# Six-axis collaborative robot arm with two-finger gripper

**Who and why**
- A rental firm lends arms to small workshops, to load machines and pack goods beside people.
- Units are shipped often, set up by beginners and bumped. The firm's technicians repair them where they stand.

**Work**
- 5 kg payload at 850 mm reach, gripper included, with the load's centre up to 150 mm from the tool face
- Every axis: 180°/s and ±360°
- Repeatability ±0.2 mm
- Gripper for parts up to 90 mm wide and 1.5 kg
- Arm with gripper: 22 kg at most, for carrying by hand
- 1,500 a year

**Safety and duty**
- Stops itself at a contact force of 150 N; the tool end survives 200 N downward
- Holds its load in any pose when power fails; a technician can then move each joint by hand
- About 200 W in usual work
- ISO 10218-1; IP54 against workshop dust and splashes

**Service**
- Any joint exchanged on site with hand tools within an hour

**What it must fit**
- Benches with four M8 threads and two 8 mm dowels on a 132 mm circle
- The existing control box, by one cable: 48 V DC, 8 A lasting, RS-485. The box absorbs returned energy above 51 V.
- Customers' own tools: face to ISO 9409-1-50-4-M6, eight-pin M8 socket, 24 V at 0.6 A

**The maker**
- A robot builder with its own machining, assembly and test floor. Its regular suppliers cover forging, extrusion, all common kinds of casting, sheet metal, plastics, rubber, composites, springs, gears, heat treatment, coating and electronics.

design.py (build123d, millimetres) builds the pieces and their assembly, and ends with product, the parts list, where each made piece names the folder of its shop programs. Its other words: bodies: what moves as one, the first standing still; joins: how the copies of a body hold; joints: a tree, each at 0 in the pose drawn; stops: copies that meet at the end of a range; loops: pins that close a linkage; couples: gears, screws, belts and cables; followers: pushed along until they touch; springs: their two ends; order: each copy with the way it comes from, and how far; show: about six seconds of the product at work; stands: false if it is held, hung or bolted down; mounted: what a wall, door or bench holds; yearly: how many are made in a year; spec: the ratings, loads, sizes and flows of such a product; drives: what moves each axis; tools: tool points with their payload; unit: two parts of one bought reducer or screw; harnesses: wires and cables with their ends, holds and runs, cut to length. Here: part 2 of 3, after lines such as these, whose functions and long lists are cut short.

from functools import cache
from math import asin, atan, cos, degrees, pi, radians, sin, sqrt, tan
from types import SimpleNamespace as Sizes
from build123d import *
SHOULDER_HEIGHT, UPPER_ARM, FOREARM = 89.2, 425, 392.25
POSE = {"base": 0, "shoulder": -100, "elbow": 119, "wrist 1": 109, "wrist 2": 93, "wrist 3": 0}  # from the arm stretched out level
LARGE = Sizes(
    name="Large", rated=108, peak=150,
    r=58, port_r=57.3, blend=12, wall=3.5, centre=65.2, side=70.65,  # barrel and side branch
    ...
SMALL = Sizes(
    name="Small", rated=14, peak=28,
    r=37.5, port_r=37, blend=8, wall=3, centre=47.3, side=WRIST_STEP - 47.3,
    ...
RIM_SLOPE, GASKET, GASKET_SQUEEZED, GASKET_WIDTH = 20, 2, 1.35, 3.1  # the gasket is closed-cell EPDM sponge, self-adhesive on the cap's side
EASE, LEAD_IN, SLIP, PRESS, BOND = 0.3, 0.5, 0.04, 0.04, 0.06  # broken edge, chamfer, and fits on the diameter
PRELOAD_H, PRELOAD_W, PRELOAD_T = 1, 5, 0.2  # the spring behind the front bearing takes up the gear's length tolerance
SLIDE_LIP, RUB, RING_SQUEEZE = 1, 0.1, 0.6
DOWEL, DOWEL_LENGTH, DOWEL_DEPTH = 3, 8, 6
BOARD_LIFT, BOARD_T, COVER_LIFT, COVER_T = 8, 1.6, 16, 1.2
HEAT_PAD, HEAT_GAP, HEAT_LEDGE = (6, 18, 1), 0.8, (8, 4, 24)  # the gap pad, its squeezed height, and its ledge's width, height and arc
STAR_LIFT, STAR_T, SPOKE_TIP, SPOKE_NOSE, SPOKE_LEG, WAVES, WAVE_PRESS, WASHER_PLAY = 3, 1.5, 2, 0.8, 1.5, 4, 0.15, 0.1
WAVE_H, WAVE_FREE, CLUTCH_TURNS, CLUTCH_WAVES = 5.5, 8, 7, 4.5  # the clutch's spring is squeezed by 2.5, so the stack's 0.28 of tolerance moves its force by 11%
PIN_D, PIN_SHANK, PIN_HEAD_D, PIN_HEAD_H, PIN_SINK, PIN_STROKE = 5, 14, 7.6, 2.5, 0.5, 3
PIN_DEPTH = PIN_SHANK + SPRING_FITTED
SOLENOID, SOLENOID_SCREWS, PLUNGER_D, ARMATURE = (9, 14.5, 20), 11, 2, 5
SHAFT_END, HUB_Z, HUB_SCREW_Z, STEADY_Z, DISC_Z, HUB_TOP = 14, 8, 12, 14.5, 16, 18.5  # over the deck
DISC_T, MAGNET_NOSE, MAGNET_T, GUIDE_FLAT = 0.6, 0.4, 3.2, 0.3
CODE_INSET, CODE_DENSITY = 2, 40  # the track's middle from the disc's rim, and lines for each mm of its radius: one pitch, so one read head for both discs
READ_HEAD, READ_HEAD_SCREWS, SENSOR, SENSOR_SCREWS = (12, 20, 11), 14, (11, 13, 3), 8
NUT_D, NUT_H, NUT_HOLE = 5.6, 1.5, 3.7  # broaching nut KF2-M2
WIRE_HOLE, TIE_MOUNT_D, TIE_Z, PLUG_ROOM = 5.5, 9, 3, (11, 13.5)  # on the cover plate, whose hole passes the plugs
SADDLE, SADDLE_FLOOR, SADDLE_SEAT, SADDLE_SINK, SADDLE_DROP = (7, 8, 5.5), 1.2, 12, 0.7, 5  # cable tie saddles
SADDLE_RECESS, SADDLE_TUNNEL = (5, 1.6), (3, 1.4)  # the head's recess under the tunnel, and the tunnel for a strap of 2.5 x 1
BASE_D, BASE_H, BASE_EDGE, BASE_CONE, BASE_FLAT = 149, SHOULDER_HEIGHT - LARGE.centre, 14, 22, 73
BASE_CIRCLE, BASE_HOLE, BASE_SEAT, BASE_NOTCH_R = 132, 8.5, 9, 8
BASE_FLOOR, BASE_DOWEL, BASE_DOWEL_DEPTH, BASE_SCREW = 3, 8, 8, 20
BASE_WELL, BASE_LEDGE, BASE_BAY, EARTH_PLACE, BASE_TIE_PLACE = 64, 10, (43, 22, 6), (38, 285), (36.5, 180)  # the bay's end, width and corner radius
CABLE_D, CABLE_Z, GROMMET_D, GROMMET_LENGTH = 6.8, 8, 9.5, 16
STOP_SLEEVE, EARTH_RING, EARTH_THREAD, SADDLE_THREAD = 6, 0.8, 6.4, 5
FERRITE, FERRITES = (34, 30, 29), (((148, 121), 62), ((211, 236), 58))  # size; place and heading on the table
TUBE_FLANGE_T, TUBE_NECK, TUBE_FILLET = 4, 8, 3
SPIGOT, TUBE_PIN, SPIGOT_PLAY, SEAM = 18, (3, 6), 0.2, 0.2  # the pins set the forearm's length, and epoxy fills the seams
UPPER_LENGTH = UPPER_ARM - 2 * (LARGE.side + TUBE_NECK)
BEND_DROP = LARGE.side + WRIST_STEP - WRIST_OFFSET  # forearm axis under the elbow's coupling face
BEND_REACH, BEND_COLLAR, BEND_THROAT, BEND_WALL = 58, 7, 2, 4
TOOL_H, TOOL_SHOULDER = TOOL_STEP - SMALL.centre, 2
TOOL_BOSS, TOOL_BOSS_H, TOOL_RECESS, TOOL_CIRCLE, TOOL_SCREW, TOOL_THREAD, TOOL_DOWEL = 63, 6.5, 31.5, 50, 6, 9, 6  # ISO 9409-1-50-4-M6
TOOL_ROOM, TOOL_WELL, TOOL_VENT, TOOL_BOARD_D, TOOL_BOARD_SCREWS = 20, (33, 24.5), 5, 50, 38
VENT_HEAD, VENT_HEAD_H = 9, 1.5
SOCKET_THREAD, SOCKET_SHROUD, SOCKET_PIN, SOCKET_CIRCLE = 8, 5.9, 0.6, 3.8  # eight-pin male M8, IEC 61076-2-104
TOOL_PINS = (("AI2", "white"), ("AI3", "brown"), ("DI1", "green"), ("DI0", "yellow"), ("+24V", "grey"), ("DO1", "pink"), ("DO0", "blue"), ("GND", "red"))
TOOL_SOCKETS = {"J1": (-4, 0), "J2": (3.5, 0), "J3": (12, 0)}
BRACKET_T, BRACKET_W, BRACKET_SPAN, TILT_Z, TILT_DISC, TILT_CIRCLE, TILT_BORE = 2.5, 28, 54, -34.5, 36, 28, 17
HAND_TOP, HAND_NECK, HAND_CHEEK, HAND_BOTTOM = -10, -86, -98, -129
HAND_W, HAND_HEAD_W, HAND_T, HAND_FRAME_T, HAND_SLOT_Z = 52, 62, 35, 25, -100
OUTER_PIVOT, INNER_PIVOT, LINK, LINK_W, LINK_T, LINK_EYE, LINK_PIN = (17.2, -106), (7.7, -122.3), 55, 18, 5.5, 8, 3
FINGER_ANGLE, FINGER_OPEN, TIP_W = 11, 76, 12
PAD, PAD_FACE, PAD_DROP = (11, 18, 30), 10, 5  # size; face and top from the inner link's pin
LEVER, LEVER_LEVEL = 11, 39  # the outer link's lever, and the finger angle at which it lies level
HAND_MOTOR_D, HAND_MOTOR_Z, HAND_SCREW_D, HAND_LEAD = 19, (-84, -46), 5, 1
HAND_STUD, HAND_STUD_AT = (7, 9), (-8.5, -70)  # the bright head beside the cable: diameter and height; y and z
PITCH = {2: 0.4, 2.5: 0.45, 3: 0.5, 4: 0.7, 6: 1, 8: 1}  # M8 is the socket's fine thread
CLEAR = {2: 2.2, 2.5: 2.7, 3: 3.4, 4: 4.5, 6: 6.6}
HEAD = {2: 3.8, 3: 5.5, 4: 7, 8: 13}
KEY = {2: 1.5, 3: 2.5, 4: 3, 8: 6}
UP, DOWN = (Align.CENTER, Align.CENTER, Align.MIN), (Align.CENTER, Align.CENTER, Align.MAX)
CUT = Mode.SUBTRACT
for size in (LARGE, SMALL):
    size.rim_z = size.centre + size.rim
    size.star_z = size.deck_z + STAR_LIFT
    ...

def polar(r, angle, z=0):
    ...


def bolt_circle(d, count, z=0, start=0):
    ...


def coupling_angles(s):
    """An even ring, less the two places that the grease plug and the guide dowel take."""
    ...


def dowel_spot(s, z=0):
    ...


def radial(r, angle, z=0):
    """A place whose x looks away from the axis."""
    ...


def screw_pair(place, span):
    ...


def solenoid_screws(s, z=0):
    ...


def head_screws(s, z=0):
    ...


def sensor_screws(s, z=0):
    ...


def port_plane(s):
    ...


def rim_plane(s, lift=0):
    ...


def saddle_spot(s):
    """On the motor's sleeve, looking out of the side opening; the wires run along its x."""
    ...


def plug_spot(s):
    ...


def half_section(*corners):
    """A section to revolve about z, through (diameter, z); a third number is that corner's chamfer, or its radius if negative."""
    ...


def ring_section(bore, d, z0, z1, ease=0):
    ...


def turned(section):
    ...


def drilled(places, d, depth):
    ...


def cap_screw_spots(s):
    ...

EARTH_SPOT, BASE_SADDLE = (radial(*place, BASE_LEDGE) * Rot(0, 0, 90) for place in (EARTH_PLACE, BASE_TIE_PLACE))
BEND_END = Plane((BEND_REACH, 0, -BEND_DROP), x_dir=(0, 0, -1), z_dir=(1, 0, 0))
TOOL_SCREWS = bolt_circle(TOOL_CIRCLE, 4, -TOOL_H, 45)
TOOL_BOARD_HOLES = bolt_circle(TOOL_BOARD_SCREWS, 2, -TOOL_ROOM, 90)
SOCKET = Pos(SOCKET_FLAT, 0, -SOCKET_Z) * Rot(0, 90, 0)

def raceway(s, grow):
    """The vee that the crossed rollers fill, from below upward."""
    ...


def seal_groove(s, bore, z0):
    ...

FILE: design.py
def make_output_bearing_inner(s):
    with BuildPart() as piece:
        revolve(half_section((s.ring_bore + 2, s.ring_top), (s.race_d, s.ring_top), *raceway(s, 0), (s.race_d, s.spline_z - 1), (s.ring_bore + 2, s.spline_z - 1)), Axis.Z)
        drilled(bolt_circle(s.ring_circle, s.ring_screws, s.ring_top + s.thread + 1), s.screw, s.thread + 1)
    return piece.part


def make_output_bearing_outer(s):
    with BuildPart() as piece:
        revolve(half_section((s.race_d + BOND, s.race_z), (s.gear_d, s.race_z, EASE), (s.gear_d, s.spline_z), (s.race_d + BOND, s.spline_z), *raceway(s, BOND)[::-1]), Axis.Z)
        drilled(bolt_circle(s.gear_circle, s.gear_screws, s.spline_z), CLEAR[s.screw], s.spline_z)
    return piece.part


def make_flexspline(s):
    bore, sleeve, teeth, end, brim = s.ring_bore - 2.4, s.ring_bore - 1.2, s.ring_bore - 0.1, s.front_z + s.bearing[2] + 0.5, s.spline_z + 0.6
    with BuildPart() as piece:
        revolve(half_section((bore, end), (teeth, end), (teeth, s.ring_top), (sleeve, s.ring_top + 1), (sleeve, s.spline_z), (s.gear_d, s.spline_z), (s.gear_d, s.plate_z), (s.race_d, s.plate_z, EASE),
                             (s.race_d, brim), (bore, brim)), Axis.Z)
        revolve(seal_groove(s, s.plate_seal, s.plate_z - 0.8 * s.cord), Axis.Z, mode=CUT)
        drilled(bolt_circle(s.gear_circle, s.gear_screws, s.plate_z), CLEAR[s.screw], s.plate_z - s.spline_z)
    return piece.part


def make_wave_generator(s):
    d, z = s.ring_bore - 2.5, s.front_z + s.bearing[2] + 1
    return turned(half_section((s.cam_seat, z), (d, z, EASE), (d, s.ring_top, EASE), (s.cam_seat + 6, s.ring_top), (s.cam_seat + 6, s.ring_top + 2), (s.cam_seat, s.ring_top + 2, EASE)))


def make_stator(s):
    z0, z1 = s.stack
    inner, outer = s.gap_d / 2 + 2, s.stator_d / 2 - 3
    with BuildPart() as piece:
        revolve(ring_section(s.gap_d + 1, s.stator_d - BOND, z0, z1, EASE), Axis.Z)
        with BuildSketch(Plane((inner, 0, (z0 + z1) / 2), x_dir=(0, 0, 1), z_dir=(1, 0, 0))):
            SlotOverall(z1 - z0 + 2 * s.coil, 2 * pi * inner / s.slots - 0.5)
        coil = extrude(amount=outer - inner, mode=Mode.PRIVATE)
        with PolarLocations(0, s.slots, start_angle=degrees(asin(s.lead_y / outer))):
            add(coil)
    return piece.part


def make_rotor(s):
    with BuildPart() as piece:
        with BuildSketch(Plane.XY.offset(s.stack[0])):
            Circle(s.gap_d / 2)
            Circle((s.shaft_d + BOND) / 2, mode=CUT)
            with PolarLocations(s.gap_d / 2, s.poles):
                Rectangle(4, 1, mode=CUT)
        extrude(amount=s.stack[1] - s.stack[0])
        chamfer(piece.edges().filter_by(GeomType.CIRCLE).group_by(SortBy.RADIUS)[0], 0.15)
    return piece.part


def ball_row(bearing, grow):
    bore, d, width = bearing
    land, middle, ball = bore + 0.25 * (d - bore) + grow, width / 2, (d - bore) / 10
    return [(land, 0), (land, middle - ball - grow / 2), (land + 2 * ball, middle - ball - grow / 2), (land + 2 * ball, middle + ball + grow / 2), (land, middle + ball + grow / 2), (land, width)]


def make_bearing_inner(bearing):
    bore, _, width = bearing
    return turned(half_section((bore, 0, EASE), *ball_row(bearing, 0), (bore, width, EASE)))


def make_bearing_outer(bearing):
    _, d, width = bearing
    return turned(half_section((d, 0, EASE), (d, width, EASE), *ball_row(bearing, BOND)[::-1]))


def make_lip_seal(s):
    bore, d, width = s.seal
    return turned(half_section((bore + 1, 0), (bore + 2, 0), (bore + 2.4, width - 1), (d - 1.6, width - 1), (d - 1.6, 0), (d, 0), (d, width, EASE), (bore + 1, width), (bore - 0.3, 0.8)))


def make_o_ring(bore, cord):
    with BuildPart() as piece:
        Torus((bore + cord) / 2, cord / 2)
    return piece.part


def make_circlip(s):
    groove, thickness, d = s.clip
    with BuildPart() as piece:
        with BuildSketch():
            Circle(d / 2 - 1)
            with Locations((d / 2 - 0.7, -2.2), (d / 2 - 0.7, 2.2)):
                Circle(1.7)
                Circle(0.8, mode=CUT)
            Circle(groove / 2, mode=CUT)
            with Locations((d / 2, 0)):
                Rectangle(d, 1.4, mode=CUT)
        extrude(amount=thickness)
    return piece.part


def make_wave_spring(bore, outside, strip, gap):
    def wave(d):
        return Edge.make_spline([polar(d / 2, a, (gap + 2 * WAVE_PRESS - strip) * (1 + cos(radians(WAVES * a))) / 2) for a in range(0, 360, 15)], periodic=True)

    with BuildPart() as piece:
        add(Solid.extrude(Face.make_surface_from_curves(wave(bore + 0.4), wave(outside - 0.4)), (0, 0, strip)))
    return piece.part


def make_clutch_spring(s):
    """Flat wire coiled on edge; each turn's crests carry the troughs of the next."""
    strip, rise, steps = s.clutch[0], (WAVE_H + 2 * WAVE_PRESS + BOND) / (CLUTCH_TURNS + 1), round(6 * CLUTCH_WAVES)

    def height(turn):
        trough = rise * turn * (turn > 0.95)
        crest = rise * (turn + 1 if turn < CLUTCH_TURNS - 0.95 else CLUTCH_TURNS + 1) - strip - BOND
        return trough + (crest - trough) * (1 - cos(2 * pi * CLUTCH_WAVES * turn)) / 2

    def coil(d):
        return Edge.make_spline([polar(d / 2, 360 * k / steps, height(k / steps)) for k in range(CLUTCH_TURNS * steps + 1)], parameters=list(range(CLUTCH_TURNS * steps + 1)))

    with BuildPart() as piece:
        add(Solid.extrude(Face.make_surface_from_curves(coil(s.shaft_d + 0.4), coil(s.shim[0] - 0.4)), (0, 0, strip)))
    return piece.part


def make_solenoid():
    depth, width, height = SOLENOID
    with BuildPart() as piece:
        Box(depth, width, height, align=UP)
        chamfer(piece.edges().filter_by(Axis.Z), 0.8)
        with Locations((0, 0, 4)):
            Box(depth, width - 2, height - 5, align=UP, mode=CUT)
            Cylinder(depth / 2 - 0.3, height - 5, align=UP)
        drilled([(0, 0, height)], PLUNGER_D, height)
        drilled([(0, 0, height - 2)], ARMATURE + 0.2, ARMATURE + PIN_STROKE)  # the armature's room
        drilled(screw_pair(Pos(0, 0, 4), SOLENOID_SCREWS), 2, 4)
    return piece.part


def make_solenoid_plunger():
    """Only pushes on the brake pin's head, so the two need not be in line; its top end is the hand release."""
    rod, tip, armature, top = PLUNGER_D - BOND, PIN_HEAD_H - BOARD_LIFT - BOARD_T, SOLENOID[2] - 2 - ARMATURE - PIN_STROKE, SOLENOID[2] + 1
    return turned(half_section((0, tip), (rod, tip, EASE), (rod, armature), (ARMATURE, armature), (ARMATURE, armature + ARMATURE), (rod, armature + ARMATURE), (rod, top, EASE), (0, top)))


def make_encoder_disc(s):
    return turned(ring_section(s.disc_bore, s.disc_d, 0, DISC_T))


def make_read_head():
    depth, width, height = READ_HEAD
    with BuildPart() as piece:
        Box(depth, width, height, align=UP)
        chamfer(piece.edges().filter_by(Axis.Z), 1.5)
        with Locations((-depth / 2, 0, DISC_Z - BOARD_LIFT - BOARD_T + DISC_T / 2)):
            Box(9, width, 1.8, mode=CUT)
        drilled(screw_pair(Pos(2, 0, height), READ_HEAD_SCREWS), 2.1, height)
    return piece.part


def magnet_screw(r):
    return Pos(r, 0, MAGNET_T / 2) * Rot(0, 90, 0)


def make_magnet_ring(s):
    """Its nose stands on the guide bearing's inner ring, which sets the gap to the sensor; its set screw bears on the guide's flat, so 0.05 N m and threadlocker hold it."""
    nose = s.guide_d + 1.4
    with BuildPart() as piece:
        revolve(half_section((s.guide_d, -MAGNET_NOSE, 0.2), (nose, -MAGNET_NOSE), (nose, 0), (s.magnet_d, 0, EASE), (s.magnet_d, MAGNET_T, EASE), (s.guide_d, MAGNET_T, EASE)), Axis.Z)
        drilled([magnet_screw(s.magnet_d / 2)], 2, s.magnet_d / 2)
    return piece.part


def make_angle_sensor():
    with BuildPart() as piece:
        Box(*SENSOR, align=DOWN)
        drilled(screw_pair(Pos(2, 0, 0), SENSOR_SCREWS), 2, SENSOR[2])
    return piece.part


def make_heat_pad():
    with BuildPart() as piece:
        Box(*HEAT_PAD)
    return piece.part


# ================================================================ bought: fasteners, plugs, cable fittings
def key_socket(z, across, depth):
    with BuildSketch(Plane.XY.offset(z - depth)) as socket:
        RegularPolygon(across / 2, 6, major_radius=False)
    return socket.sketch


def make_socket_screw(d, length):
    with BuildPart() as piece:
        revolve(half_section((0, -length), (d, -length, 0.12 * d), (d, 0), (HEAD[d], 0), (HEAD[d], d, 0.1 * d), (0, d)), Axis.Z)
        extrude(key_socket(d, KEY[d], 0.55 * d), amount=d, mode=CUT)
    return piece.part


def make_button_screw(d, length):
    head, height = {2.5: 4.7, 3: 5.7, 6: 10.5}[d], 0.55 * d
    with BuildPart() as piece:
        revolve(half_section((0, -length), (d, -length, 0.12 * d), (d, 0), (head, 0), (head, 0.15 * height), (0.8 * head, 0.62 * height), (0.45 * head, height), (0, height)), Axis.Z)
        extrude(key_socket(height, 2 * d / 3, 0.6 * height), amount=d, mode=CUT)
    return piece.part


SEAL_WASHER = (5.9, 0.5)


def make_seal_screw():
    """M3x6 with a T10 socket and a captive nylon washer, whose underside is at z = 0."""
    (washer, t), head, top = SEAL_WASHER, HEAD[3], SEAL_WASHER[1] + 3
    with BuildPart() as piece:
        revolve(half_section((0, t - 6), (3, t - 6, 0.35), (3, 0), (washer, 0), (washer, t), (head, t), (head, top, -0.5), (0, top)), Axis.Z)
        with BuildSketch(Plane.XY.offset(top)):
            Circle(1.4)
            with PolarLocations(1.5, 6):
                Circle(0.5, mode=CUT)
        extrude(amount=-1.3, mode=CUT)
    return piece.part


def make_earth_screw():
    """Its toothed washer cuts through to bare metal; the ring terminal is drawn as one with it"""
    with BuildPart() as piece:
        with Locations((0, 0, EARTH_RING)):
            add(make_socket_screw(4, 6))
        Cylinder(4, EARTH_RING, align=UP)
    return piece.part


def make_board_nut():
    """Its knurl, 4.2 across, cuts into the board and is drawn as an even oversize"""
    return turned(half_section((2, -NUT_H), (NUT_D, -NUT_H, EASE), (NUT_D, 0), (NUT_HOLE + PRESS, 0), (NUT_HOLE + PRESS, NUT_H, EASE), (2, NUT_H)))


def make_coupling_screw(s):
    """Hexagon head with a captive washer, whose underside is at z = 0."""
    d, (washer, thickness) = s.screw, s.washer
    with BuildPart() as piece:
        revolve(half_section((0, thickness - s.coupling_length), (d, thickness - s.coupling_length, 0.12 * d), (d, 0), (washer, 0), (washer, thickness), (0, thickness)), Axis.Z)
        extrude(key_socket(thickness, HEAD[d], 0), amount={3: 2, 4: 2.8}[d])
    return piece.part


def make_set_screw(d, length):
    with BuildPart() as piece:
        revolve(half_section((0, -length), (d, -length, d / 6), (d, 0), (0, 0)), Axis.Z)
        extrude(key_socket(0, {2: 0.9, 3: 1.5}[d], d / 2), amount=2, mode=CUT)
    return piece.part


STUD = 6


def standoff_thread(length):
    return min(length - 1, 7)


def make_standoff(length):
    with BuildPart() as piece:
        extrude(key_socket(0, 5, 0), amount=length)
        Cylinder(1.5, STUD, align=DOWN)
        drilled([(0, 0, length)], 3, standoff_thread(length))
    return piece.part


def make_pin(d, length):
    return turned(half_section((0, 0), (d, 0, EASE), (d, length, EASE), (0, length)))


def make_grooved_pin(d, length):
    return make_pin(d + PRESS, length)  # its three ridges stand 0.1 proud and are drawn as an even oversize


def make_stop_sleeve():
    """Crimped on the base cable's jacket, it bears on the wall from inside and takes the pull."""
    return turned(ring_section(CABLE_D, CABLE_D + 2.3, -STOP_SLEEVE / 2, STOP_SLEEVE / 2, EASE))


def make_grommet():
    return turned(ring_section(CABLE_D - 0.1, GROMMET_D + 0.7, -GROMMET_LENGTH, 1, EASE))


def make_tie_mount():
    """A slit grommet that goes round the wires once their plugs are through the cover plate, with a tongue that they are tied to."""
    shank, lip, brim = TIE_MOUNT_D + 0.2, TIE_MOUNT_D + 0.9, TIE_MOUNT_D + 2.5
    with BuildPart() as piece:
        revolve(half_section((WIRE_HOLE, -2.5), (shank, -2.5), (lip, -COVER_T), (shank, -COVER_T), (shank, 0), (brim, 0), (brim, 1, EASE), (WIRE_HOLE, 1)), Axis.Z)
        with Locations((-WIRE_HOLE / 2 - 0.7, 0, 1)):
            Box(1.2, 2.5, TIE_Z + 1, align=UP)
        with Locations((brim / 2, 0, 0)):
            Box(brim, 0.2, brim, mode=CUT)
    return piece.part


def make_tie_saddle():
    """The wires lie along x. The screw's head is sunk below the tunnel, so the tie passes over it and under the two bridges."""
    (length, width, height), (recess, depth) = SADDLE, SADDLE_RECESS
    with BuildPart() as piece:
        Box(length, width, height, align=UP)
        fillet(piece.edges().filter_by(Axis.Y).group_by(Axis.Z)[-1], 1)
        with Locations((0, 0, SADDLE_FLOOR + depth)):
            Box(SADDLE_TUNNEL[0], width, SADDLE_TUNNEL[1], align=UP, mode=CUT)
        drilled([(0, 0, height)], recess, height - SADDLE_FLOOR)
        drilled([(0, 0, SADDLE_FLOOR)], CLEAR[2.5], SADDLE_FLOOR)
    return piece.part


def make_ferrite():
    """Two hinged shells with a latch on one side, and four dimples over the core's springs."""
    length, width, height = FERRITE
    with BuildPart() as piece:
        Box(*FERRITE)
        chamfer(piece.edges(), 2)
        with BuildSketch():
            Rectangle(length, width)
            Rectangle(length - 1, width - 1, mode=CUT)
        extrude(amount=0.25, both=True, mode=CUT)
        with Locations((0, -width / 2, 0)):
            Box(12, 2, 9, mode=CUT)
            Box(10, 2.6, 7)
        with Locations((-length / 4, width / 2, 0), (length / 4, width / 2, 0)):
            Cylinder(1, 7, rotation=(0, 90, 0))
        drilled([Pos(0, 0, height / 2) * spot for spot in GridLocations(length - 10, width - 10, 2, 2)], 2.5, 1)
        Cylinder(CABLE_D / 2, length, rotation=(0, 90, 0), mode=CUT)
    return piece.part


def make_vent_plug():
    face, shank, wall = -VENT_HEAD_H, TOOL_VENT + 0.55, TOOL_H - TOOL_BOSS_H - VENT_HEAD_H - TOOL_WELL[1]
    return turned(half_section((0, face + 0.5), (4, face + 0.5), (5, face), (VENT_HEAD, face, LEAD_IN), (VENT_HEAD, 0), (shank, 0), (shank, wall), (TOOL_VENT + 1.4, wall),
                               (TOOL_VENT - 1, wall + 1.5), (0, wall + 1.5)))


def socket_pins(z):
    return [*bolt_circle(SOCKET_CIRCLE, 7, z), (0, 0, z)]


def make_tool_socket():
    """Eight pins in a shroud that carries the coupling thread."""
    with BuildPart() as piece:
        revolve(half_section((0, -7), (SOCKET_THREAD, -7, LEAD_IN), (SOCKET_THREAD, 0), (10, 0), (10, 1.5), (SOCKET_THREAD, 1.5), (SOCKET_THREAD, 8, EASE), (SOCKET_SHROUD, 8, 0.2),
                             (SOCKET_SHROUD, 2), (0, 2)), Axis.Z)
        with Locations(*socket_pins(2)):
            Cylinder(SOCKET_PIN / 2, 4.5, align=UP)
    return piece.part


PLUG_ELBOW, PLUG_TAIL = 17, 22


def make_tool_plug():
    """Angled M8 plug with a female insert; its cable leaves along +x."""
    insert = SOCKET_SHROUD - 0.2
    with BuildPart() as piece:
        revolve(half_section((SOCKET_THREAD, 2), (10.5, 2, LEAD_IN), (10.5, 9), (9.5, 9), (9.5, PLUG_ELBOW + 5, -2.5), (0, PLUG_ELBOW + 5), (0, 2.5), (insert, 2.5, EASE), (insert, 8), (SOCKET_THREAD, 8)), Axis.Z)
        drilled(socket_pins(7), SOCKET_PIN + BOND, 5)
        with Locations(Pos(0, 0, PLUG_ELBOW) * Rot(0, 90, 0)):
            Cone(4.4, 3.4, PLUG_TAIL, align=UP)
    return piece.part


# ================================================================ bought: gripper
def tilt_holes(angles):
    """Places on both of the bracket's discs, looking outward."""
    return [Rot(0, 0, side) * Pos(BRACKET_SPAN / 2 + BRACKET_T, 0, TILT_Z) * Rot(0, 90, 0) * Pos(polar(TILT_CIRCLE / 2, a)) for side in (0, 180) for a in angles]


TILT_SCREWS = tilt_holes((135, 225, 315))


def make_gripper_bracket():
    with BuildPart() as piece:
        with BuildSketch(Plane.YZ):
            Rectangle(BRACKET_W, -TILT_Z, align=(Align.CENTER, Align.MAX))
            with Locations((0, TILT_Z)):
                Circle(TILT_DISC / 2)
                Circle(TILT_BORE / 2, mode=CUT)
        extrude(amount=BRACKET_SPAN / 2 + BRACKET_T, both=True)
        fillet(piece.edges().filter_by(Axis.Y).group_by(Axis.Z)[-1], BRACKET_T + 2)
        with BuildSketch(Plane.XZ):
            with Locations((0, -BRACKET_T)):
                RectangleRounded(BRACKET_SPAN, -2 * TILT_Z, 2, align=(Align.CENTER, Align.MAX))
        extrude(amount=TILT_DISC, both=True, mode=CUT)
        with BuildSketch():
            Circle(TOOL_BOSS / 2)
            Rectangle(BRACKET_SPAN - 4, TOOL_BOSS, mode=Mode.INTERSECT)
        extrude(amount=-BRACKET_T)
        revolve(half_section((0, 0), (TOOL_RECESS - SLIP, 0), (TOOL_RECESS - SLIP, 2, LEAD_IN), (0, 2)), Axis.Z)
        drilled([(x, y, 0) for x, y, _ in TOOL_SCREWS], CLEAR[TOOL_SCREW], BRACKET_T)
        drilled([(TOOL_CIRCLE / 2, 0, 0)], TOOL_DOWEL + SLIP, BRACKET_T + 1)
        drilled(tilt_holes(range(15, 360, 30)), 3.2, BRACKET_T)
    return piece.part


def hand_outline(y):
    right = [(HAND_W / 2, HAND_TOP), (HAND_W / 2, HAND_NECK), (HAND_HEAD_W / 2, HAND_CHEEK), (HAND_HEAD_W / 2, HAND_BOTTOM)]
    with BuildSketch(Plane.XZ.offset(-y)) as outline:
        Polygon(*right[::-1], *[(-x, z) for x, z in right], align=None)
        for (_, z), r in zip(right, (11, 20, 16, 22)):
            fillet([v for v in outline.vertices() if abs(v.Y - z) < 0.01], r)
    return outline.sketch


FINGER_SIDES = (Location(), Rot(0, 0, 180))


def across(x, z):
    """A place on a pin's axis, whose z runs through the gripper's thickness."""
    return Pos(x, 0, z) * Rot(90, 0, 0)


def make_gripper_frame():
    with BuildPart() as piece:
        extrude(hand_outline(0), amount=HAND_FRAME_T / 2, both=True)
        with Locations(Pos(0, 0, TILT_Z) * Rot(0, 90, 0)):
            Cylinder(TILT_DISC / 2 - 1, BRACKET_SPAN)
        Box(2 * HAND_W, HAND_FRAME_T, -4 * HAND_BOTTOM, mode=Mode.INTERSECT)
        with Locations((0, 0, HAND_SLOT_Z)):
            Box(2 * HAND_W, LINK_W + 0.2, HAND_W, align=DOWN, mode=CUT)
        with Locations((0, 0, HAND_MOTOR_Z[0] - 3)):
            Box(HAND_W - 18, LINK_W + 0.2, HAND_W, align=DOWN, mode=CUT)
        drilled([(0, 0, HAND_MOTOR_Z[1])], HAND_MOTOR_D, HAND_MOTOR_Z[1] - HAND_MOTOR_Z[0])
        drilled([(0, 0, HAND_MOTOR_Z[0])], HAND_SCREW_D + 3, 3)
        with Locations(*[side * across(*pivot) for side in FINGER_SIDES for pivot in (OUTER_PIVOT, INNER_PIVOT)]):
            Cylinder(LINK_PIN / 2, HAND_FRAME_T)
        drilled(TILT_SCREWS, 3, BRACKET_T + 7)
        with Locations(Pos(HAND_W / 2, *HAND_STUD_AT) * Rot(0, 90, 0)):
            add(turned(half_section((0, 0), (HAND_STUD[0], 0), (*HAND_STUD, LEAD_IN), (0, HAND_STUD[1]))))
    return piece.part


def key_sockets(places, across, depth):
    for place in places:
        extrude(place * key_socket(0, across, depth), amount=depth, mode=CUT)


def sunk_heads(places, d, sink):
    """The unit's own screws, each in its counterbore."""
    heads = [place * Pos(0, 0, -sink) for place in places]
    drilled(places, d, sink + 1)
    with Locations(*heads):
        Cylinder(d / 2 - 0.2, 1, align=DOWN)
    key_sockets(heads, 1.5, 1)


def make_gripper_cover():
    with BuildPart() as piece:
        extrude(hand_outline(-HAND_FRAME_T / 2), amount=(HAND_T - HAND_FRAME_T) / 2)
        chamfer(piece.edges().group_by(Axis.Y)[0], 3)
        sunk_heads([Pos(x, -HAND_T / 2, HAND_BOTTOM + 12) * Rot(90, 0, 0) for x in (-10, 10)], 3.6, 1.2)
    return piece.part


def finger_link(lever):
    """Two cheeks and their cross bars, hanging from the pivot; the outer link has the lever that the yoke moves."""
    with BuildPart() as piece:
        with BuildSketch(Plane.XZ):
            Rectangle(LINK_T, LINK, align=(Align.CENTER, Align.MAX))
            with Locations((0, 0), (0, -LINK)):
                Circle(LINK_EYE / 2)
            if lever:
                with Locations(radial(LEVER / 2, 180 - LEVER_LEVEL)):
                    SlotCenterToCenter(LEVER, 5)
        extrude(amount=LINK_W / 2, both=True)
        with BuildSketch(Plane.YZ):
            with Locations((0, -LINK), (0, -0.45 * LINK)):
                RectangleRounded(TIP_W + 0.2, 0.44 * LINK, 3)
        extrude(amount=LINK_EYE, both=True, mode=CUT)
        if lever:
            with Locations((-LINK_EYE / 2 - LEVER / 2, 0, 0)):
                Box(LEVER, TIP_W + 0.2, 3 * LEVER, mode=CUT)
            with Locations(across(*polar(LEVER, 180 - LEVER_LEVEL)[:2])):
                Cylinder(LINK_PIN / 2, LINK_W)
        with Locations(across(0, 0), across(0, -LINK)):
            Cylinder((LINK_PIN + BOND) / 2, LINK_W, mode=CUT)
    return piece.part


def make_outer_link():
    return finger_link(True)


def make_inner_link():
    return finger_link(False)


KNUCKLE = (OUTER_PIVOT[0] - INNER_PIVOT[0], OUTER_PIVOT[1] - INNER_PIVOT[1])


def finger_blade():
    """The tip's blade, which lies in the back of the pad."""
    with BuildSketch(Plane.YZ.offset(PAD[0] - PAD_FACE - 3)) as blade:
        with Locations((0, -PAD[2] / 2)):
            SlotOverall(PAD[2] + PAD_DROP, TIP_W, rotation=90)
    return blade.sketch


def make_fingertip():
    """Its origin is the inner link's pin."""
    with BuildPart() as piece:
        with BuildSketch(Plane.XZ):
            SlotCenterPoint((KNUCKLE[0] / 2, KNUCKLE[1] / 2), KNUCKLE, LINK_EYE - 0.4)
        extrude(amount=TIP_W / 2, both=True)
        extrude(finger_blade(), amount=4)
        with Locations(across(0, 0), across(*KNUCKLE)):
            Cylinder(LINK_PIN / 2, LINK_W + 0.4)
            with Locations((0, 0, LINK_W / 2 + 0.4), (0, 0, -LINK_W / 2 - 0.4)):
                Cylinder(2.4, 0.6)
        key_sockets([across(*pin) * Rot(turn, 0, 0) * Pos(0, 0, LINK_W / 2 + 0.7) for pin in ((0, 0), KNUCKLE) for turn in (0, 180)], 2, 1.2)
        sunk_heads([Pos(PAD[0] - PAD_FACE + 1, 0, z) * Rot(0, 90, 0) for z in (-14, -26)], 4.5, 0.3)
    return piece.part


def make_finger_pad():
    with BuildPart() as piece:
        with Locations((PAD[0] / 2 - PAD_FACE, 0, -PAD_DROP)):
            Box(*PAD, align=DOWN)
        fillet(piece.edges().filter_by(Axis.X).group_by(Axis.Z)[0], 7)
        fillet(piece.edges().group_by(Axis.X)[-1].sort_by(Axis.Z)[:-1], 2)
        extrude(finger_blade(), amount=4, mode=CUT)
    return piece.part


def lever_drop(angle):
    """How far the lever's pin, and the yoke with it, stands over the outer pivot at a finger angle."""
    return LEVER * sin(radians(LEVER_LEVEL - angle))


def make_gripper_yoke():
    with BuildPart() as piece:
        Box(22, TIP_W, 7)
        with Locations((-LEVER, 0, 0), (LEVER, 0, 0)):
            Box(13.4, TIP_W, LINK_PIN + BOND, mode=CUT)
        Cylinder((HAND_SCREW_D + BOND) / 2, 7, mode=CUT)
        with Locations((0, 0, 3.5)):
            Box(7, LINK_W + 0.1, 6, align=UP)
            Cylinder((HAND_SCREW_D + BOND) / 2, 6, align=UP, mode=CUT)
    return piece.part


def make_gripper_motor():
    z0, z1 = HAND_MOTOR_Z
    shaft, collar = HAND_SCREW_D + BOND, HAND_SCREW_D + 3 + BOND
    return turned(half_section((shaft, z0), (HAND_MOTOR_D, z0), (HAND_MOTOR_D, z1), (0, z1), (0, z0 + 12.05), (collar, z0 + 12.05), (collar, z0 + 7.95), (shaft, z0 + 7.95)))


def make_gripper_screw():
    z0, end = HAND_MOTOR_Z[0], OUTER_PIVOT[1] - 8
    return turned(half_section((0, end), (HAND_SCREW_D, end, LEAD_IN), (HAND_SCREW_D, z0 + 8), (HAND_SCREW_D + 3, z0 + 8), (HAND_SCREW_D + 3, z0 + 12), (0, z0 + 12)))


BOOT_Z, BOOT_LENGTH = -68, 28


def make_gripper_boot():
    return turned(half_section((0, 0), (10, 0), (8, BOOT_LENGTH - 6), (5, BOOT_LENGTH), (0, BOOT_LENGTH)))


# ================================================================ where everything stands
SIZES = {s.name: s for s in (LARGE, SMALL)}
FLIP = Rot(180, 0, 0)
LARGE_PORT, SMALL_PORT = port_plane(LARGE).location, port_plane(SMALL).location
CABLE_EXIT = Pos(BASE_FLAT, 0, CABLE_Z) * Rot(0, 90, 0)

# J is a module's housing, F its output flange.
BENCH = Pos(0, 0, BASE_SCREW - BASE_SEAT)  # the face that the arm is bolted to; its screws reach down to z = 0
F1 = BENCH * Pos(0, 0, BASE_H)
J1 = F1 * Rot(0, 0, POSE["base"])
F2 = J1 * LARGE_PORT
J2 = F2 * Rot(0, 0, POSE["shoulder"] + 90)
J3 = J2 * Pos(UPPER_ARM, 0, 0) * Rot(0, 0, 180)
F3 = J3 * Rot(0, 0, POSE["elbow"] - 180)
J4 = F3 * Pos(FOREARM, 0, SMALL.centre - BEND_DROP) * Rot(0, 180, 0)
F4 = J4 * Rot(0, 0, POSE["wrist 1"] - 90)
J5 = F4 * SMALL_PORT.inverse()
F5 = J5 * Rot(0, 0, POSE["wrist 2"])
J6 = F5 * SMALL_PORT.inverse()
F6 = J6 * Rot(0, 0, POSE["wrist 3"])
UPPER, FORE, HAND = J2 * LARGE_PORT * Pos(0, 0, TUBE_NECK), F3 * BEND_END.location * Pos(0, 0, SEAM), F6 * Pos(0, 0, -TOOL_H)
CABLE_STOP = BENCH * Pos(BASE_BAY[0] - STOP_SLEEVE / 2, 0, CABLE_Z) * Rot(0, 90, 0)
TOOL_BOARD_SCREW, TOOL_SADDLE = (F6 * Pos(p) * Pos(0, 0, BOARD_T) for p in TOOL_BOARD_HOLES)
IN_SADDLE = Pos(0, 0, SADDLE_FLOOR)
TUBE_DOWELS = [at * port_plane(s).location * Pos(dowel_spot(s, -DOWEL_DEPTH)) for at, s in ((J4, SMALL), (J2, LARGE), (J3, LARGE))]
FERRITE_SPOTS = [BENCH * Location((x, y, FERRITE[2] / 2), heading) for (x, y), heading in FERRITES]

LINKS = ["base", "shoulder link", "upper arm", "forearm", "wrist 1 link", "wrist 2 link", "tool"]
MODULES = [Sizes(index=k, joint=joint, size=LARGE if k < 3 else SMALL, at=at, out=out, link=LINKS[k + (k < 2)], out_link=LINKS[k + (k >= 2)])
           for k, (joint, at, out) in enumerate(zip(POSE, (J1, J2, J3, J4, J5, J6), (F1, F2, F3, F4, F5, F6)))]

SWING = Rot(0, -FINGER_ANGLE, 0)
FINGER_REACH = Pos(LINK * sin(radians(FINGER_ANGLE)), 0, -LINK * cos(radians(FINGER_ANGLE)))
OUTER_PINS = [HAND * side * Pos(OUTER_PIVOT[0], 0, OUTER_PIVOT[1]) for side in FINGER_SIDES]
INNER_PINS = [HAND * side * Pos(INNER_PIVOT[0], 0, INNER_PIVOT[1]) for side in FINGER_SIDES]
BOOT = HAND * Pos(HAND_W / 2, 0, BOOT_Z) * Rot(0, 90, 0)
YOKE = HAND * Pos(0, 0, OUTER_PIVOT[1] + lever_drop(FINGER_ANGLE))

@cache
def contents(name):
    """Every piece of one module: what carries it, and its places there. A lower-case piece comes in the module's own size."""
    s, here = SIZES[name], [Location()]

    def up(*zs):
        return [Pos(0, 0, z) for z in zs]

    def keyed(*zs):
        return [radial(0, s.hub_angle, z) for z in zs]

    def cap_posts(length):
        return [radial(s.post_r, a, s.cover_z + COVER_T) * Rot(0, 0, 30) for a in s.posts if s.posts[a] == length]

    return {
        "housing": ("housing", here), "stator": ("housing", here), "end plate": ("housing", here), "flexspline": ("housing", here), "output bearing outer": ("housing", here),
        "rear bearing outer": ("housing", up(s.rear_z)),
        "lip seal": ("housing", up(s.seal_z)),
        "plate O-ring": ("housing", up(s.plate_z - 0.4 * s.cord)),
        "gear screw": ("housing", [Pos(p) * FLIP for p in bolt_circle(s.gear_circle, s.gear_screws, s.race_z)]),
        "slide ring": ("housing", here),
        "flat ring": ("housing", up(s.flange_t + SLIDE_LIP)),
        "drive board": ("housing", up(s.board_z)),
        "cover plate": ("housing", up(s.cover_z)),
        "Tie mount": ("housing", up(s.cover_z + COVER_T)),
        "Tie saddle": ("housing", [saddle_spot(s)]), "Saddle screw": ("housing", [saddle_spot(s) * IN_SADDLE]),
        "Heat pad": ("housing", [radial(s.board_r - HEAT_PAD[0] / 2 - 0.8, a, s.board_z - HEAT_GAP / 2) for a in s.heat_pads]),
        "gasket": ("housing", [rim_plane(s, GASKET_SQUEEZED / 2).location * Pos(0, 0, GASKET_SQUEEZED / 2 - GASKET)]),
        "cap": ("housing", here),
        "Cap screw": ("housing", cap_screw_spots(s)),
        "Grease plug": ("housing", [Pos(plug_spot(s))]),
        "Board standoff": ("housing", [radial(s.post_r, a, s.deck_z) * Rot(0, 0, 30) for a in s.posts]),
        "Cover standoff": ("housing", [radial(s.post_r, a, s.parts_z) for a in s.posts]),
        "Short cap standoff": ("housing", cap_posts(6)), "Middle cap standoff": ("housing", cap_posts(8)), "Long cap standoff": ("housing", cap_posts(16)),
        "Brake solenoid": ("housing", [radial(*s.pin, s.parts_z)]),
        "Brake spring": ("housing", [radial(*s.pin, s.deck_z - PIN_DEPTH)]),
        "Read head": ("housing", [radial(s.head_r, s.head_angle, s.parts_z)]),
        "Board screw": ("housing", [p * FLIP for p in solenoid_screws(s, s.board_z)]),
        "Board nut": ("housing", head_screws(s, s.board_z)), "Head screw": ("housing", head_screws(s, s.parts_z + READ_HEAD[2])),
        "Angle sensor": ("housing", [radial(s.sensor_r, s.sensor_angle, s.cover_z)]),
        "Sensor screw": ("housing", sensor_screws(s, s.cover_z + COVER_T)),
        "Brake pin": ("pin", [radial(*s.pin, s.deck_z)]),
        "Solenoid plunger": ("plunger", [radial(*s.pin, s.parts_z)]),
        "motor shaft": ("rotor", keyed(0)), "bearing spacer": ("rotor", here), "rotor": ("rotor", here), "wave generator": ("rotor", here),
        "bearing inner": ("rotor", up(s.front_z, s.rear_z)),
        "circlip": ("rotor", up(*s.clip_zs)),
        "brake washer": ("rotor", keyed(*s.shim_zs)),
        "wave spring": ("rotor", up(s.wave_z - WAVE_PRESS)),
        "brake star": ("rotor", [radial(0, s.pin[1] + 180 / s.spokes, s.star_z)]),
        "encoder hub": ("rotor", keyed(s.deck_z)),
        "Hub screw": ("rotor", [radial(s.flats / 2 + 4, s.hub_angle, s.deck_z + HUB_SCREW_Z) * Rot(0, 90, 0)]),
        "guide bearing outer": ("rotor", up(s.deck_z + STEADY_Z)),
        "encoder disc": ("rotor", up(s.deck_z + DISC_Z)),
        "output flange": ("output", here), "ring gear": ("output", here), "output bearing inner": ("output", here),
        "wire guide": ("output", [Rot(0, 0, s.magnet_angle)]),
        "guide bearing inner": ("output", up(s.deck_z + STEADY_Z)),
        "front bearing outer": ("output", up(s.front_z)),
        "bearing spring": ("output", up(s.front_z - PRELOAD_H - WAVE_PRESS)),
        "flange O-ring": ("output", up(s.ring_z + 0.4 * s.cord)),
        "flange screw": ("output", [Pos(p) * FLIP for p in bolt_circle(s.ring_circle, s.ring_screws, s.ring_head_z)]),
        "magnet ring": ("output", [radial(0, s.magnet_angle, s.magnet_z)]),
        "Magnet screw": ("output", [radial(0, s.magnet_angle, s.magnet_z) * magnet_screw(s.guide_d / 2 - GUIDE_FLAT + 3)]),
        "coupling screw": ("output", [radial(s.coupling_d / 2, a, s.flange_t) * Rot(0, 0, 30) for a in coupling_angles(s)]),
        "Guide dowel": ("output", [Pos(dowel_spot(s, -DOWEL_DEPTH))]),
    }


def in_modules(key, size=None):
    """The places of one piece in all modules, or in those of one size."""
    return [(m.out if contents(m.size.name)[key][0] == "output" else m.at) * place for m in MODULES if size in (None, m.size) for place in contents(m.size.name)[key][1]]


def copies(m, key):
    """The names of a piece's copies in one module."""
    sized = key[0].islower()
    before = sum(len(contents(o.size.name)[key][1]) for o in MODULES[:m.index] if o.size is m.size or not sized)
    return [f"{m.size.name + ' ' if sized else ''}{key}-{before + k + 1}" for k in range(len(contents(m.size.name)[key][1]))]


def one(m, key):
    return copies(m, key)[0]


def numbered(piece, count, first=1):
    return [f"{piece}-{k}" for k in range(first, first + count)]


def point(place, x=0, y=0, z=0):
    return [round(v, 4) for v in (place * Pos(x, y, z)).position]


def way(place, x=0, y=0, z=0):
    return [round(v, 6) for v in (place * Pos(x, y, z)).position - place.position]


def at_each(places, piece):
    return [place * piece for place in places]


PAIRS = {"power": (("+48V", "red"), ("GND", "black")), "bus": (("BUS_A", "white"), ("BUS_B", "black"))}
CENTRE_SOCKETS, SIDE_SOCKETS = {"power": "J1", "bus": "J3"}, {"power": "J2", "bus": "J4"}
SHAFT_RUNS, TUBE_RUN, TOOL_TAILS, BASE_RUNS = (190, 245, 525, 180, 177, 172), 350, (41, 34), (6, 25, 160, 131.5, 161)  # free lengths
BASE_TAILS, EARTH_TAIL, FUSED_ARCH = (30, 42), 44, 60
SOCKET_RUN, GRIPPER_RUN = 25, 262
SAME_NETS = "like sockets carry the same nets, so a swap does no harm"
CHAIN_AMPS, WRIST_FUSE = (8, 7, 5, 3, 2, 1.2, 0.4), 4  # what reaches each board; the wrist's wires bear 5 A and its plugs 6
FUSED = {3: "+48V_WRIST>+48V", 6: "+48V>+48V_WRIST"}  # the wires that start behind the elbow's fuse and end at the tool board's
BASE_LOOP = ((8, 290, 16), (20, 270, 14), (31, 230, 15))  # radius, angle and height of the slack turn in the base plate
BASE_PAIR = BENCH * Pos(-2, 15, BASE_FLOOR + 6.5) * Rot(0, 0, 150)  # the plug pair between the cable and the first joint's wires
SLACK, TOOL_SLACK = (250, 200), (70, 120, 180, 230)  # angles that the slack turns pass
LARGE_PLUGS = {"J1": "spade 4.8", "J2": "spade 4.8", "J5": "MR30"}
BUS_WIRE, FINE_WIRE, TOOL_WIRE = "AWG26 PTFE flex", "AWG30 PTFE", "AWG28 PTFE"
GRIPPER_CABLE = ((58, -18), (77, -41), (110, -66), (142, -86), (150, -103), (133, -108), (102, -93), (72, -72))  # x and z from the tool face


def led(place, *spots):
    return [point(place, *spot) for spot in spots]


def board_end(m, ref, **more):
    plug = {"by": LARGE_PLUGS[ref], "out": way(m.at, z=1)} if m.size is LARGE and ref in LARGE_PLUGS else {}
    return {"board": one(m, "drive board"), "ref": ref, **plug, **more}


def lead_end(copy, place, at, out, row, pitch):
    return {"on": copy, "by": "lead", "at": point(place, *at), "out": way(place, *out), "row": way(place, *row), "pitch": pitch}


def twisted(*via):
    return {"via": list(via), "cover": "twisted"}


def over_the_edge(m, ref, y, height):
    """From a socket in an arch over the board's flat, and down between the flat and the wall."""
    s = m.size
    x, (x0, y0, _) = (s.board_flat + sqrt((s.r - s.wall) ** 2 - y**2)) / 2, polar(*s.sockets[ref])
    return led(m.at, ((x + x0) / 2, (y + y0) / 2, s.parts_z + height), (x, y, s.parts_z + height - 8), (x + s.r / 15, y, s.board_z - 4))


def side_way(m, pair):
    y, height = {"power": (2, 23), "bus": (-m.size.lead_y, 15)}[pair]
    return over_the_edge(m, SIDE_SOCKETS[pair], y, height)


def pair_wires(pair, index, start, end, first=1):
    size, amps = (MODULES[min(index, 5)].size.power_wire, CHAIN_AMPS[index]) if pair == "power" else (BUS_WIRE, 0.05)
    return [[FUSED.get(index, net) if net == "+48V" else net, f"{start}.{k + 1}", f"{end}.{k + first}", f"{size} {colour}", amps] for k, (net, colour) in enumerate(PAIRS[pair])]


def both_pairs(index, start="", end="far "):
    return [wire for pair in PAIRS for wire in pair_wires(pair, index, start + pair, end + pair)]


def on_saddle(copy, place):
    return {"tie": copy, "at": point(place, z=SADDLE[2] + 2.3), "along": way(place, x=1)}


def side_tails(m, name, on_bench=True):
    """The ends, the hold and the runs from the saddle in a joint's side opening to its board. They are fitted while the opening is free."""
    when = {"after": one(m, "Grease plug") if on_bench else f"@{m.joint} module"}
    return ({f"{name} {pair}": board_end(m, ref, keyed=SAME_NETS, **when) for pair, ref in SIDE_SOCKETS.items()}, {name: on_saddle(one(m, "Tie saddle"), m.at * saddle_spot(m.size)) | when},
            [twisted(f"{name} {pair}", length, *side_way(m, pair), name) for pair, length in zip(PAIRS, m.size.tails)])


def wire_set(m, after, onward, ends, holds, runs, wires):
    """Both twisted pairs from a joint's board over its cover plate and out through its hollow shaft. They are tied on both links, and take the twist between the ties."""
    s = m.size
    sockets, lengths = (CENTRE_SOCKETS | {"power": "J9"}, (FUSED_ARCH, s.arches[1])) if m.joint == "elbow" else (CENTRE_SOCKETS, s.arches)
    arches = [twisted(pair, length, *led(m.at, polar(s.sockets[ref][0] - 2, s.sockets[ref][1], s.cover_z + 7), polar(s.sockets[ref][0] / 2, s.sockets[ref][1], s.cover_z + 14)), "tie")
              for (pair, ref), length in zip(sockets.items(), lengths)]
    return {"name": f"{m.joint} wire set", "after": after, "ends": {**{pair: board_end(m, ref, keyed=SAME_NETS) for pair, ref in sockets.items()}, **ends},
            "holds": {"tie": {"tie": one(m, "Tie mount"), "after": one(m, "Tie mount"), "at": point(m.at, z=s.cover_z + COVER_T + TIE_Z), "along": way(m.at, z=1)}, **holds},
            "runs": [*arches, twisted("tie", SHAFT_RUNS[m.index], *led(m.at, (0, 0, s.deck_z), (0, 0, s.ring_top)), *onward, "far"), *runs], "wires": wires}


def slack_turn(m, angles):
    """A loose turn under the flange, which lengthens the stretch that takes the twist."""
    s = m.size
    return [point(m.out), *led(m.out, *(polar(s.slack[0], a, -s.slack[1]) for a in angles))]


def joint_to_joint(m, other, after, *onward):
    """Ends on the side sockets of the joint that m's flange carries, or that carries it."""
    return wire_set(m, after, onward, *side_tails(other, "far"), both_pairs(max(m.index, other.index)))


def joint_to_tool(m):
    return wire_set(m, "@tool flange", slack_turn(m, TOOL_SLACK), {f"far {pair}": {"board": "Tool board-1", "ref": ref, "after": "Tool socket-1"} for pair, ref in zip(PAIRS, TOOL_SOCKETS)},
                    {"far": on_saddle("Tie saddle-8", TOOL_SADDLE) | {"after": "Tool socket-1"}}, [twisted(f"far {pair}", length, point(F6, 11, -12, -7), "far") for pair, length in zip(PAIRS, TOOL_TAILS)],
                    both_pairs(len(MODULES)))


def upper_tube_set(shoulder, elbow):
    (ends, holds, runs), (far_ends, far_holds, far_runs) = side_tails(shoulder, "shoulder"), side_tails(elbow, "elbow", False)
    return {"name": "upper tube wire set", "after": "@upper tube", "ends": ends | far_ends, "holds": holds | far_holds,
            "runs": [*runs, twisted("shoulder", TUBE_RUN, *led(UPPER, (0, 0, -TUBE_NECK), (0, 0, UPPER_LENGTH + TUBE_NECK)), "elbow"), *far_runs], "wires": both_pairs(2, "shoulder ", "elbow ")}


def base_wiring(m):
    """The cable ends inside the base plate in an earth ring and a plug, from which the first joint's wire set goes on."""
    def plug(side, mate, **more):
        return {"by": "Mini-Fit 2x2", "mates": f"{mate}.plug", "at": point(BASE_PAIR), "out": way(BASE_PAIR, side), "row": way(BASE_PAIR, y=1), **more}

    onward = [wire for k, pair in enumerate(PAIRS) for wire in pair_wires(pair, 0, pair, "plug", 1 + 2 * k)]
    tails = [*([net, f"strip.{pin}", f"plug.{pin}", size, amps] for pin, (net, _, _, size, amps) in enumerate(onward, 1)), ["PE", "strip.5", "earth.1", f"{m.size.power_wire} green-yellow", 0]]
    cores = [[net, str(pin), str(pin), f"{size.split()[-1]} {0.14 if net.startswith('BUS') else 1} mm2", amps] for pin, (net, _, _, size, amps) in enumerate(tails, 1)]
    ends = {"strip": {"by": "strip", "at": point(CABLE_STOP, z=-BASE_RUNS[0]), "along": [-1, 0, 0]}, "plug": plug(-1, "base wire set", fitted_in_place=True),
            "earth": {"on": "Earth screw-1", "by": "ring M4", "at": point(BENCH * EARTH_SPOT), "out": way(BENCH * EARTH_SPOT, y=1), "fitted_in_place": True},
            "box": {"by": "open", "at": point(FERRITE_SPOTS[1], BASE_RUNS[-1] - 1, 0, (CABLE_D - FERRITE[2]) / 2 + 1), "out": way(FERRITE_SPOTS[1], -1)}}
    holds = {"stop": {"by": "Stop sleeve-1", "at": point(CABLE_STOP), "along": [1, 0, 0]},
             "grommet": {"by": "Cable grommet-1", "at": point(BENCH * CABLE_EXIT, z=-GROMMET_LENGTH / 2), "along": [1, 0, 0]},
             **{f"ferrite {k}": {"by": f"Ferrite-{k}", "at": point(spot), "along": way(spot, 1)} for k, spot in enumerate(FERRITE_SPOTS, 1)}}
    outside = ["strip", *(item for step in zip(BASE_RUNS, (*holds, "box")) for item in step)]
    return [{"name": "base cable", "after": "Earth screw-1", "ends": ends, "holds": holds, "runs": [outside, ["strip", BASE_TAILS[0], "plug"], ["strip", EARTH_TAIL, "earth"]], "wires": tails,
             "cables": [{"kind": "3x1 + 2x0.14 white screened robot cable, twisted pair", "d": CABLE_D, "from": "box", "to": "strip", "cores": cores}]},
            wire_set(m, "@base module", [point(F1), *led(BENCH, *(polar(*spot) for spot in BASE_LOOP))], {"plug": plug(1, "base cable", after="Earth screw-1")},
                     {"far": on_saddle("Tie saddle-7", BENCH * BASE_SADDLE) | {"after": "Earth screw-1"}}, [twisted("plug", BASE_TAILS[1], "far")], onward)]


def leads(m, name, ref, unit, length, spots, size, amps, *wires):
    return {"name": f"{m.joint} {name} leads", "after": f"@{m.joint} cover", "ends": {"unit": unit, "board": board_end(m, ref, fitted_in_place=name == "motor")},
            "runs": [["unit", length, *spots, "board"]], "wires": [[net, f"unit.{pin}", f"board.{pin}", f"{size} {colour}", amps] for pin, (net, colour) in enumerate(wires, 1)]}


def module_leads(m):
    s, supply = m.size, (("+3V3", "red"), ("GND", "black"))
    coil = (sqrt((s.stator_d / 2 - 3) ** 2 - s.lead_y**2) + 0.5, s.lead_y, s.lead_z)
    motor = lead_end(one(m, "stator"), m.at, coil, (1, 0, 0), (0, 0, 1), 0.3 * s.lead_hole)
    brake = lead_end(one(m, "Brake solenoid"), m.at * radial(*s.pin, s.parts_z), (0, -SOLENOID[1] / 2, SOLENOID[2] - 8), (0, -1, 0), (1, 0, 0), 1)
    head = lead_end(one(m, "Read head"), m.at * radial(s.head_r, s.head_angle, s.parts_z), (2, -READ_HEAD[1] / 2, READ_HEAD[2] - 1), (0, -1, 0), (1, 0, 0), 1)
    sensor = lead_end(one(m, "Angle sensor"), m.at * radial(s.sensor_r, s.sensor_angle, s.cover_z), (SENSOR[0] / 2, 0, -2), (1, 0, 0), (0, 1, 0), 1)
    return [leads(m, "motor", "J5", motor, s.leads[0], over_the_edge(m, "J5", s.lead_y, 23)[::-1], s.phase_wire, s.phase_amps, ("PH_U", "blue"), ("PH_V", "green"), ("PH_W", "yellow")),
            leads(m, "brake", "J6", brake, s.leads[1], [], FINE_WIRE, 0.3, ("+12V", "red"), ("BRAKE", "black")),
            leads(m, "motor encoder", "J7", head, s.leads[2], [], FINE_WIRE, 0.01, *supply, ("ENC_A", "white"), ("ENC_B", "brown"), ("ENC_Z", "yellow")),
            leads(m, "output encoder", "J8", sensor, s.leads[3], [], FINE_WIRE, 0.01, *supply, ("SSI_CLK", "orange"), ("SSI_DATA", "violet"))]


def tool_wiring():
    socket = F6 * SOCKET
    pins = {str(pin): point(socket, *spot) for pin, spot in enumerate(socket_pins(-7), 1)}
    return [{"name": "tool socket leads", "after": "Tool socket-1",
             "ends": {"socket": {"on": "Tool socket-1", "by": "lead", "at": pins["8"], "out": way(socket, z=-1), "pins": pins}, "board": {"board": "Tool board-1", "ref": "J3", "fitted_in_place": True}},
             "runs": [["socket", SOCKET_RUN, point(F6, TOOL_SOCKETS["J3"][0] + 4, 0, -6), "board"]],
             "wires": [[net, f"socket.{pin}", f"board.{pin}", f"{TOOL_WIRE} {colour}", 0.6 if net in ("+24V", "GND") else 0.05] for pin, (net, colour) in enumerate(TOOL_PINS, 1)]},
            {"name": "gripper cable",
             "ends": {"plug": {"on": "Tool socket-1", "drawn": "Tool plug-1", "by": "M8 8", "at": point(socket, PLUG_TAIL, 0, PLUG_ELBOW), "out": way(socket, 1)},
                      "boot": {"on": "Gripper boot-1", "by": "mould", "at": point(BOOT, z=BOOT_LENGTH), "out": way(BOOT, z=1)}},
             "runs": [["plug", GRIPPER_RUN, *led(HAND, *((x, 0, z) for x, z in GRIPPER_CABLE)), "boot"]],
             "cables": [{"kind": "8x0.14 black sensor cable", "d": 4.2, "from": "plug", "to": "boot", "amps": 0.6}]}]


def all_harnesses():
    base, shoulder, elbow, wrist_1, wrist_2, wrist_3 = MODULES
    forearm = led(F3, (0, 0, -BEND_COLLAR), (BEND_REACH / 3, 0, -0.75 * BEND_DROP), (BEND_REACH + SPIGOT, 0, -BEND_DROP), (FOREARM - SMALL.side, 0, -BEND_DROP))
    return [*base_wiring(base), joint_to_joint(shoulder, base, "@shoulder module", *slack_turn(shoulder, SLACK)), upper_tube_set(shoulder, elbow), joint_to_joint(elbow, wrist_1, "@wrist 1 module", *forearm),
            joint_to_joint(wrist_1, wrist_2, "@wrist 2 module", *slack_turn(wrist_1, SLACK)), joint_to_joint(wrist_2, wrist_3, "@wrist 3 module", *slack_turn(wrist_2, SLACK)), joint_to_tool(wrist_3),
            *(harness for m in MODULES for harness in module_leads(m)), *tool_wiring()]


# ================================================================ what each piece is
GREY, BLUE, BRIGHT, BLACK = "#66625f paint", "#9dbfd6 plastic", "aluminium", "black rubber"
BRAKE = "push solenoid 12 V, 1.5 W holding with 3.5 N; stroke 3, pulled in with 2.5 N by 0.67 A for 50 ms"
CODE_PITCH = f"{2000 * pi / CODE_DENSITY:.0f} um"
GRIPPER = "RG2 electric two-finger gripper 24 V 40 N with gear motor and lead screw"


def made(name, material, finish, **more):
    return {name: {"folder": name.lower().replace(" ", "_"), "material": material, "finish": finish, **more}}


def bought(name, material, finish, grams=None, **more):
    return {"bought": name, "material": material, "finish": finish, **({"grams": grams} if grams else {}), **more}


def threads(places, d, length, male=False):
    places = [p if isinstance(p, Location) else Pos(p) for p in places]
    return [{"male": male, "d": d, "pitch": PITCH[d], "from": point(p), "to": point(p, z=-length)} for p in places]


def stainless(screw):
    return bought(f"{screw} A2", "stainless steel 304", "stainless steel")


def standoff(length):
    return bought(f"hexagon standoff M3x{length}, male-female", "brass", "nickel", threads=threads([Pos()], 3, STUD, True) + threads([(0, 0, length)], 3, standoff_thread(length)))


def grooved_pin(d, length):
    return bought(f"grooved pin DIN 1473 {d}x{length}", "stainless steel 304", "stainless steel")


def module_pieces(s):
    k, n = s is SMALL, s.name
    gear = f"strain wave reducer {('SHF-25', 'SHG-14')[k]}-100-2SH, hollow, with sealed crossed roller bearing"
    motor = ("frameless servo motor 48 V 440 W, 0.12 Nm/A, 11.7 A lasting, 17.5 A peak", "frameless servo motor 48 V 70 W, 0.075 Nm/A, 2.5 A lasting, 6 A peak")[k]
    bearing = {"bought": f"BEARING {s.bearing_name}"}  # sealed, 2RS
    steady = bought(f"thin ball bearing {s.steady_name}-ZZ {'x'.join(map(str, s.steady))}", "bearing steel 100Cr6", "steel")
    return {
        **made(f"{n} housing", "aluminium A356", GREY), **made(f"{n} cap", "PC-ABS", BLUE), **made(f"{n} gasket", "foam", BLACK),
        **made(f"{n} slide ring", "PTFE", "#8d9096 plastic"), **made(f"{n} flat ring", "rubber NBR", BLACK),
        **made(f"{n} output flange", "aluminium 7075-T6", BRIGHT), **made(f"{n} end plate", "aluminium 6061-T6", BRIGHT),
        **made(f"{n} motor shaft", "alloy steel 42CrMo4", "steel"), **made(f"{n} bearing spacer", "free-cutting steel 11SMnPb30", "steel"), **made(f"{n} wire guide", "aluminium 6061-T6", BRIGHT),
        **made(f"{n} brake star", "spring steel", "blackened steel"), **made(f"{n} brake washer", "spring steel", "blackened steel"), **made(f"{n} encoder hub", "aluminium 6061-T6", BRIGHT),
        **made(f"{n} cover plate", "aluminium 5052-H32", BRIGHT), **made(f"{n} drive board", "FR4", "green"),
        f"{n} ring gear": bought(gear, "steel", "steel", (180, 42)[k]),
        f"{n} output bearing inner": bought(gear, "steel", "steel", (415, 125)[k], threads=threads([Pos(p) * FLIP for p in bolt_circle(s.ring_circle, s.ring_screws, s.ring_top)], s.screw, s.thread + 1)),
        f"{n} output bearing outer": bought(gear, "steel", "steel", (440, 160)[k]),
        f"{n} flexspline": bought(gear, "steel", "steel", (120, 50)[k]),
        f"{n} wave generator": bought(gear, "steel", "steel", (145, 25)[k]),
        f"{n} stator": bought(motor, "steel", "copper", (690, 145)[k]), f"{n} rotor": bought(motor, "steel", "nickel", (200, 36)[k]),
        f"{n} bearing inner": bearing, f"{n} front bearing outer": bearing, f"{n} rear bearing outer": bearing,
        f"{n} lip seal": bought(f"radial shaft seal {'x'.join(map(str, s.seal))} NBR", "rubber NBR", BLACK),
        f"{n} plate O-ring": {"bought": f"ORING {s.plate_seal}x{s.cord}"}, f"{n} flange O-ring": {"bought": f"ORING {s.ring_seal}x{s.cord}"},
        f"{n} circlip": bought(f"circlip DIN 471 {s.shaft_d}x{s.clip[1]}", "spring steel", "blackened steel", flexible=True),
        f"{n} wave spring": bought(f"crest-to-crest wave spring {s.shaft_d}x{s.shim[0]}x{s.clutch[0]}, {CLUTCH_TURNS} turns, free height {WAVE_FREE}, {s.clutch[1]} N within 10% at {WAVE_H}",
                                   "spring steel", "steel", flexible=True),
        f"{n} bearing spring": bought(f"wave spring washer for bore {s.bearing[1]}, free height 2.5, {(40, 20)[k]} N at {PRELOAD_H}", "spring steel", "steel", flexible=True),
        f"{n} guide bearing inner": steady, f"{n} guide bearing outer": steady,
        f"{n} encoder disc": bought(f"optical code disc {s.disc_d} mm, {s.code_lines} lines at a pitch of {CODE_PITCH}, and index", "PET", "black plastic"),
        f"{n} magnet ring": bought(f"coded magnet ring {s.guide_d}x{s.magnet_d} on a hub", "steel", "blackened steel", (7, 3)[k], threads=threads([magnet_screw(s.magnet_d / 2)], 2, (s.magnet_d - s.guide_d) / 2)),
        f"{n} gear screw": {"bought": f"ISO4762 M{s.screw}x{s.gear_screw}"}, f"{n} flange screw": {"bought": f"ISO4762 M{s.screw}x{s.ring_screw}"},
        f"{n} coupling screw": bought(f"hexagon screw with captive washer ISO 10644 M{s.screw}x{s.coupling_length} {('10.9, zinc flake', 'A2')[k]}", ("steel", "stainless steel 304")[k], ("zinc steel", "stainless steel")[k],
                                      threads=threads([Pos()], s.screw, s.coupling_length - s.washer[1], True)),
    }
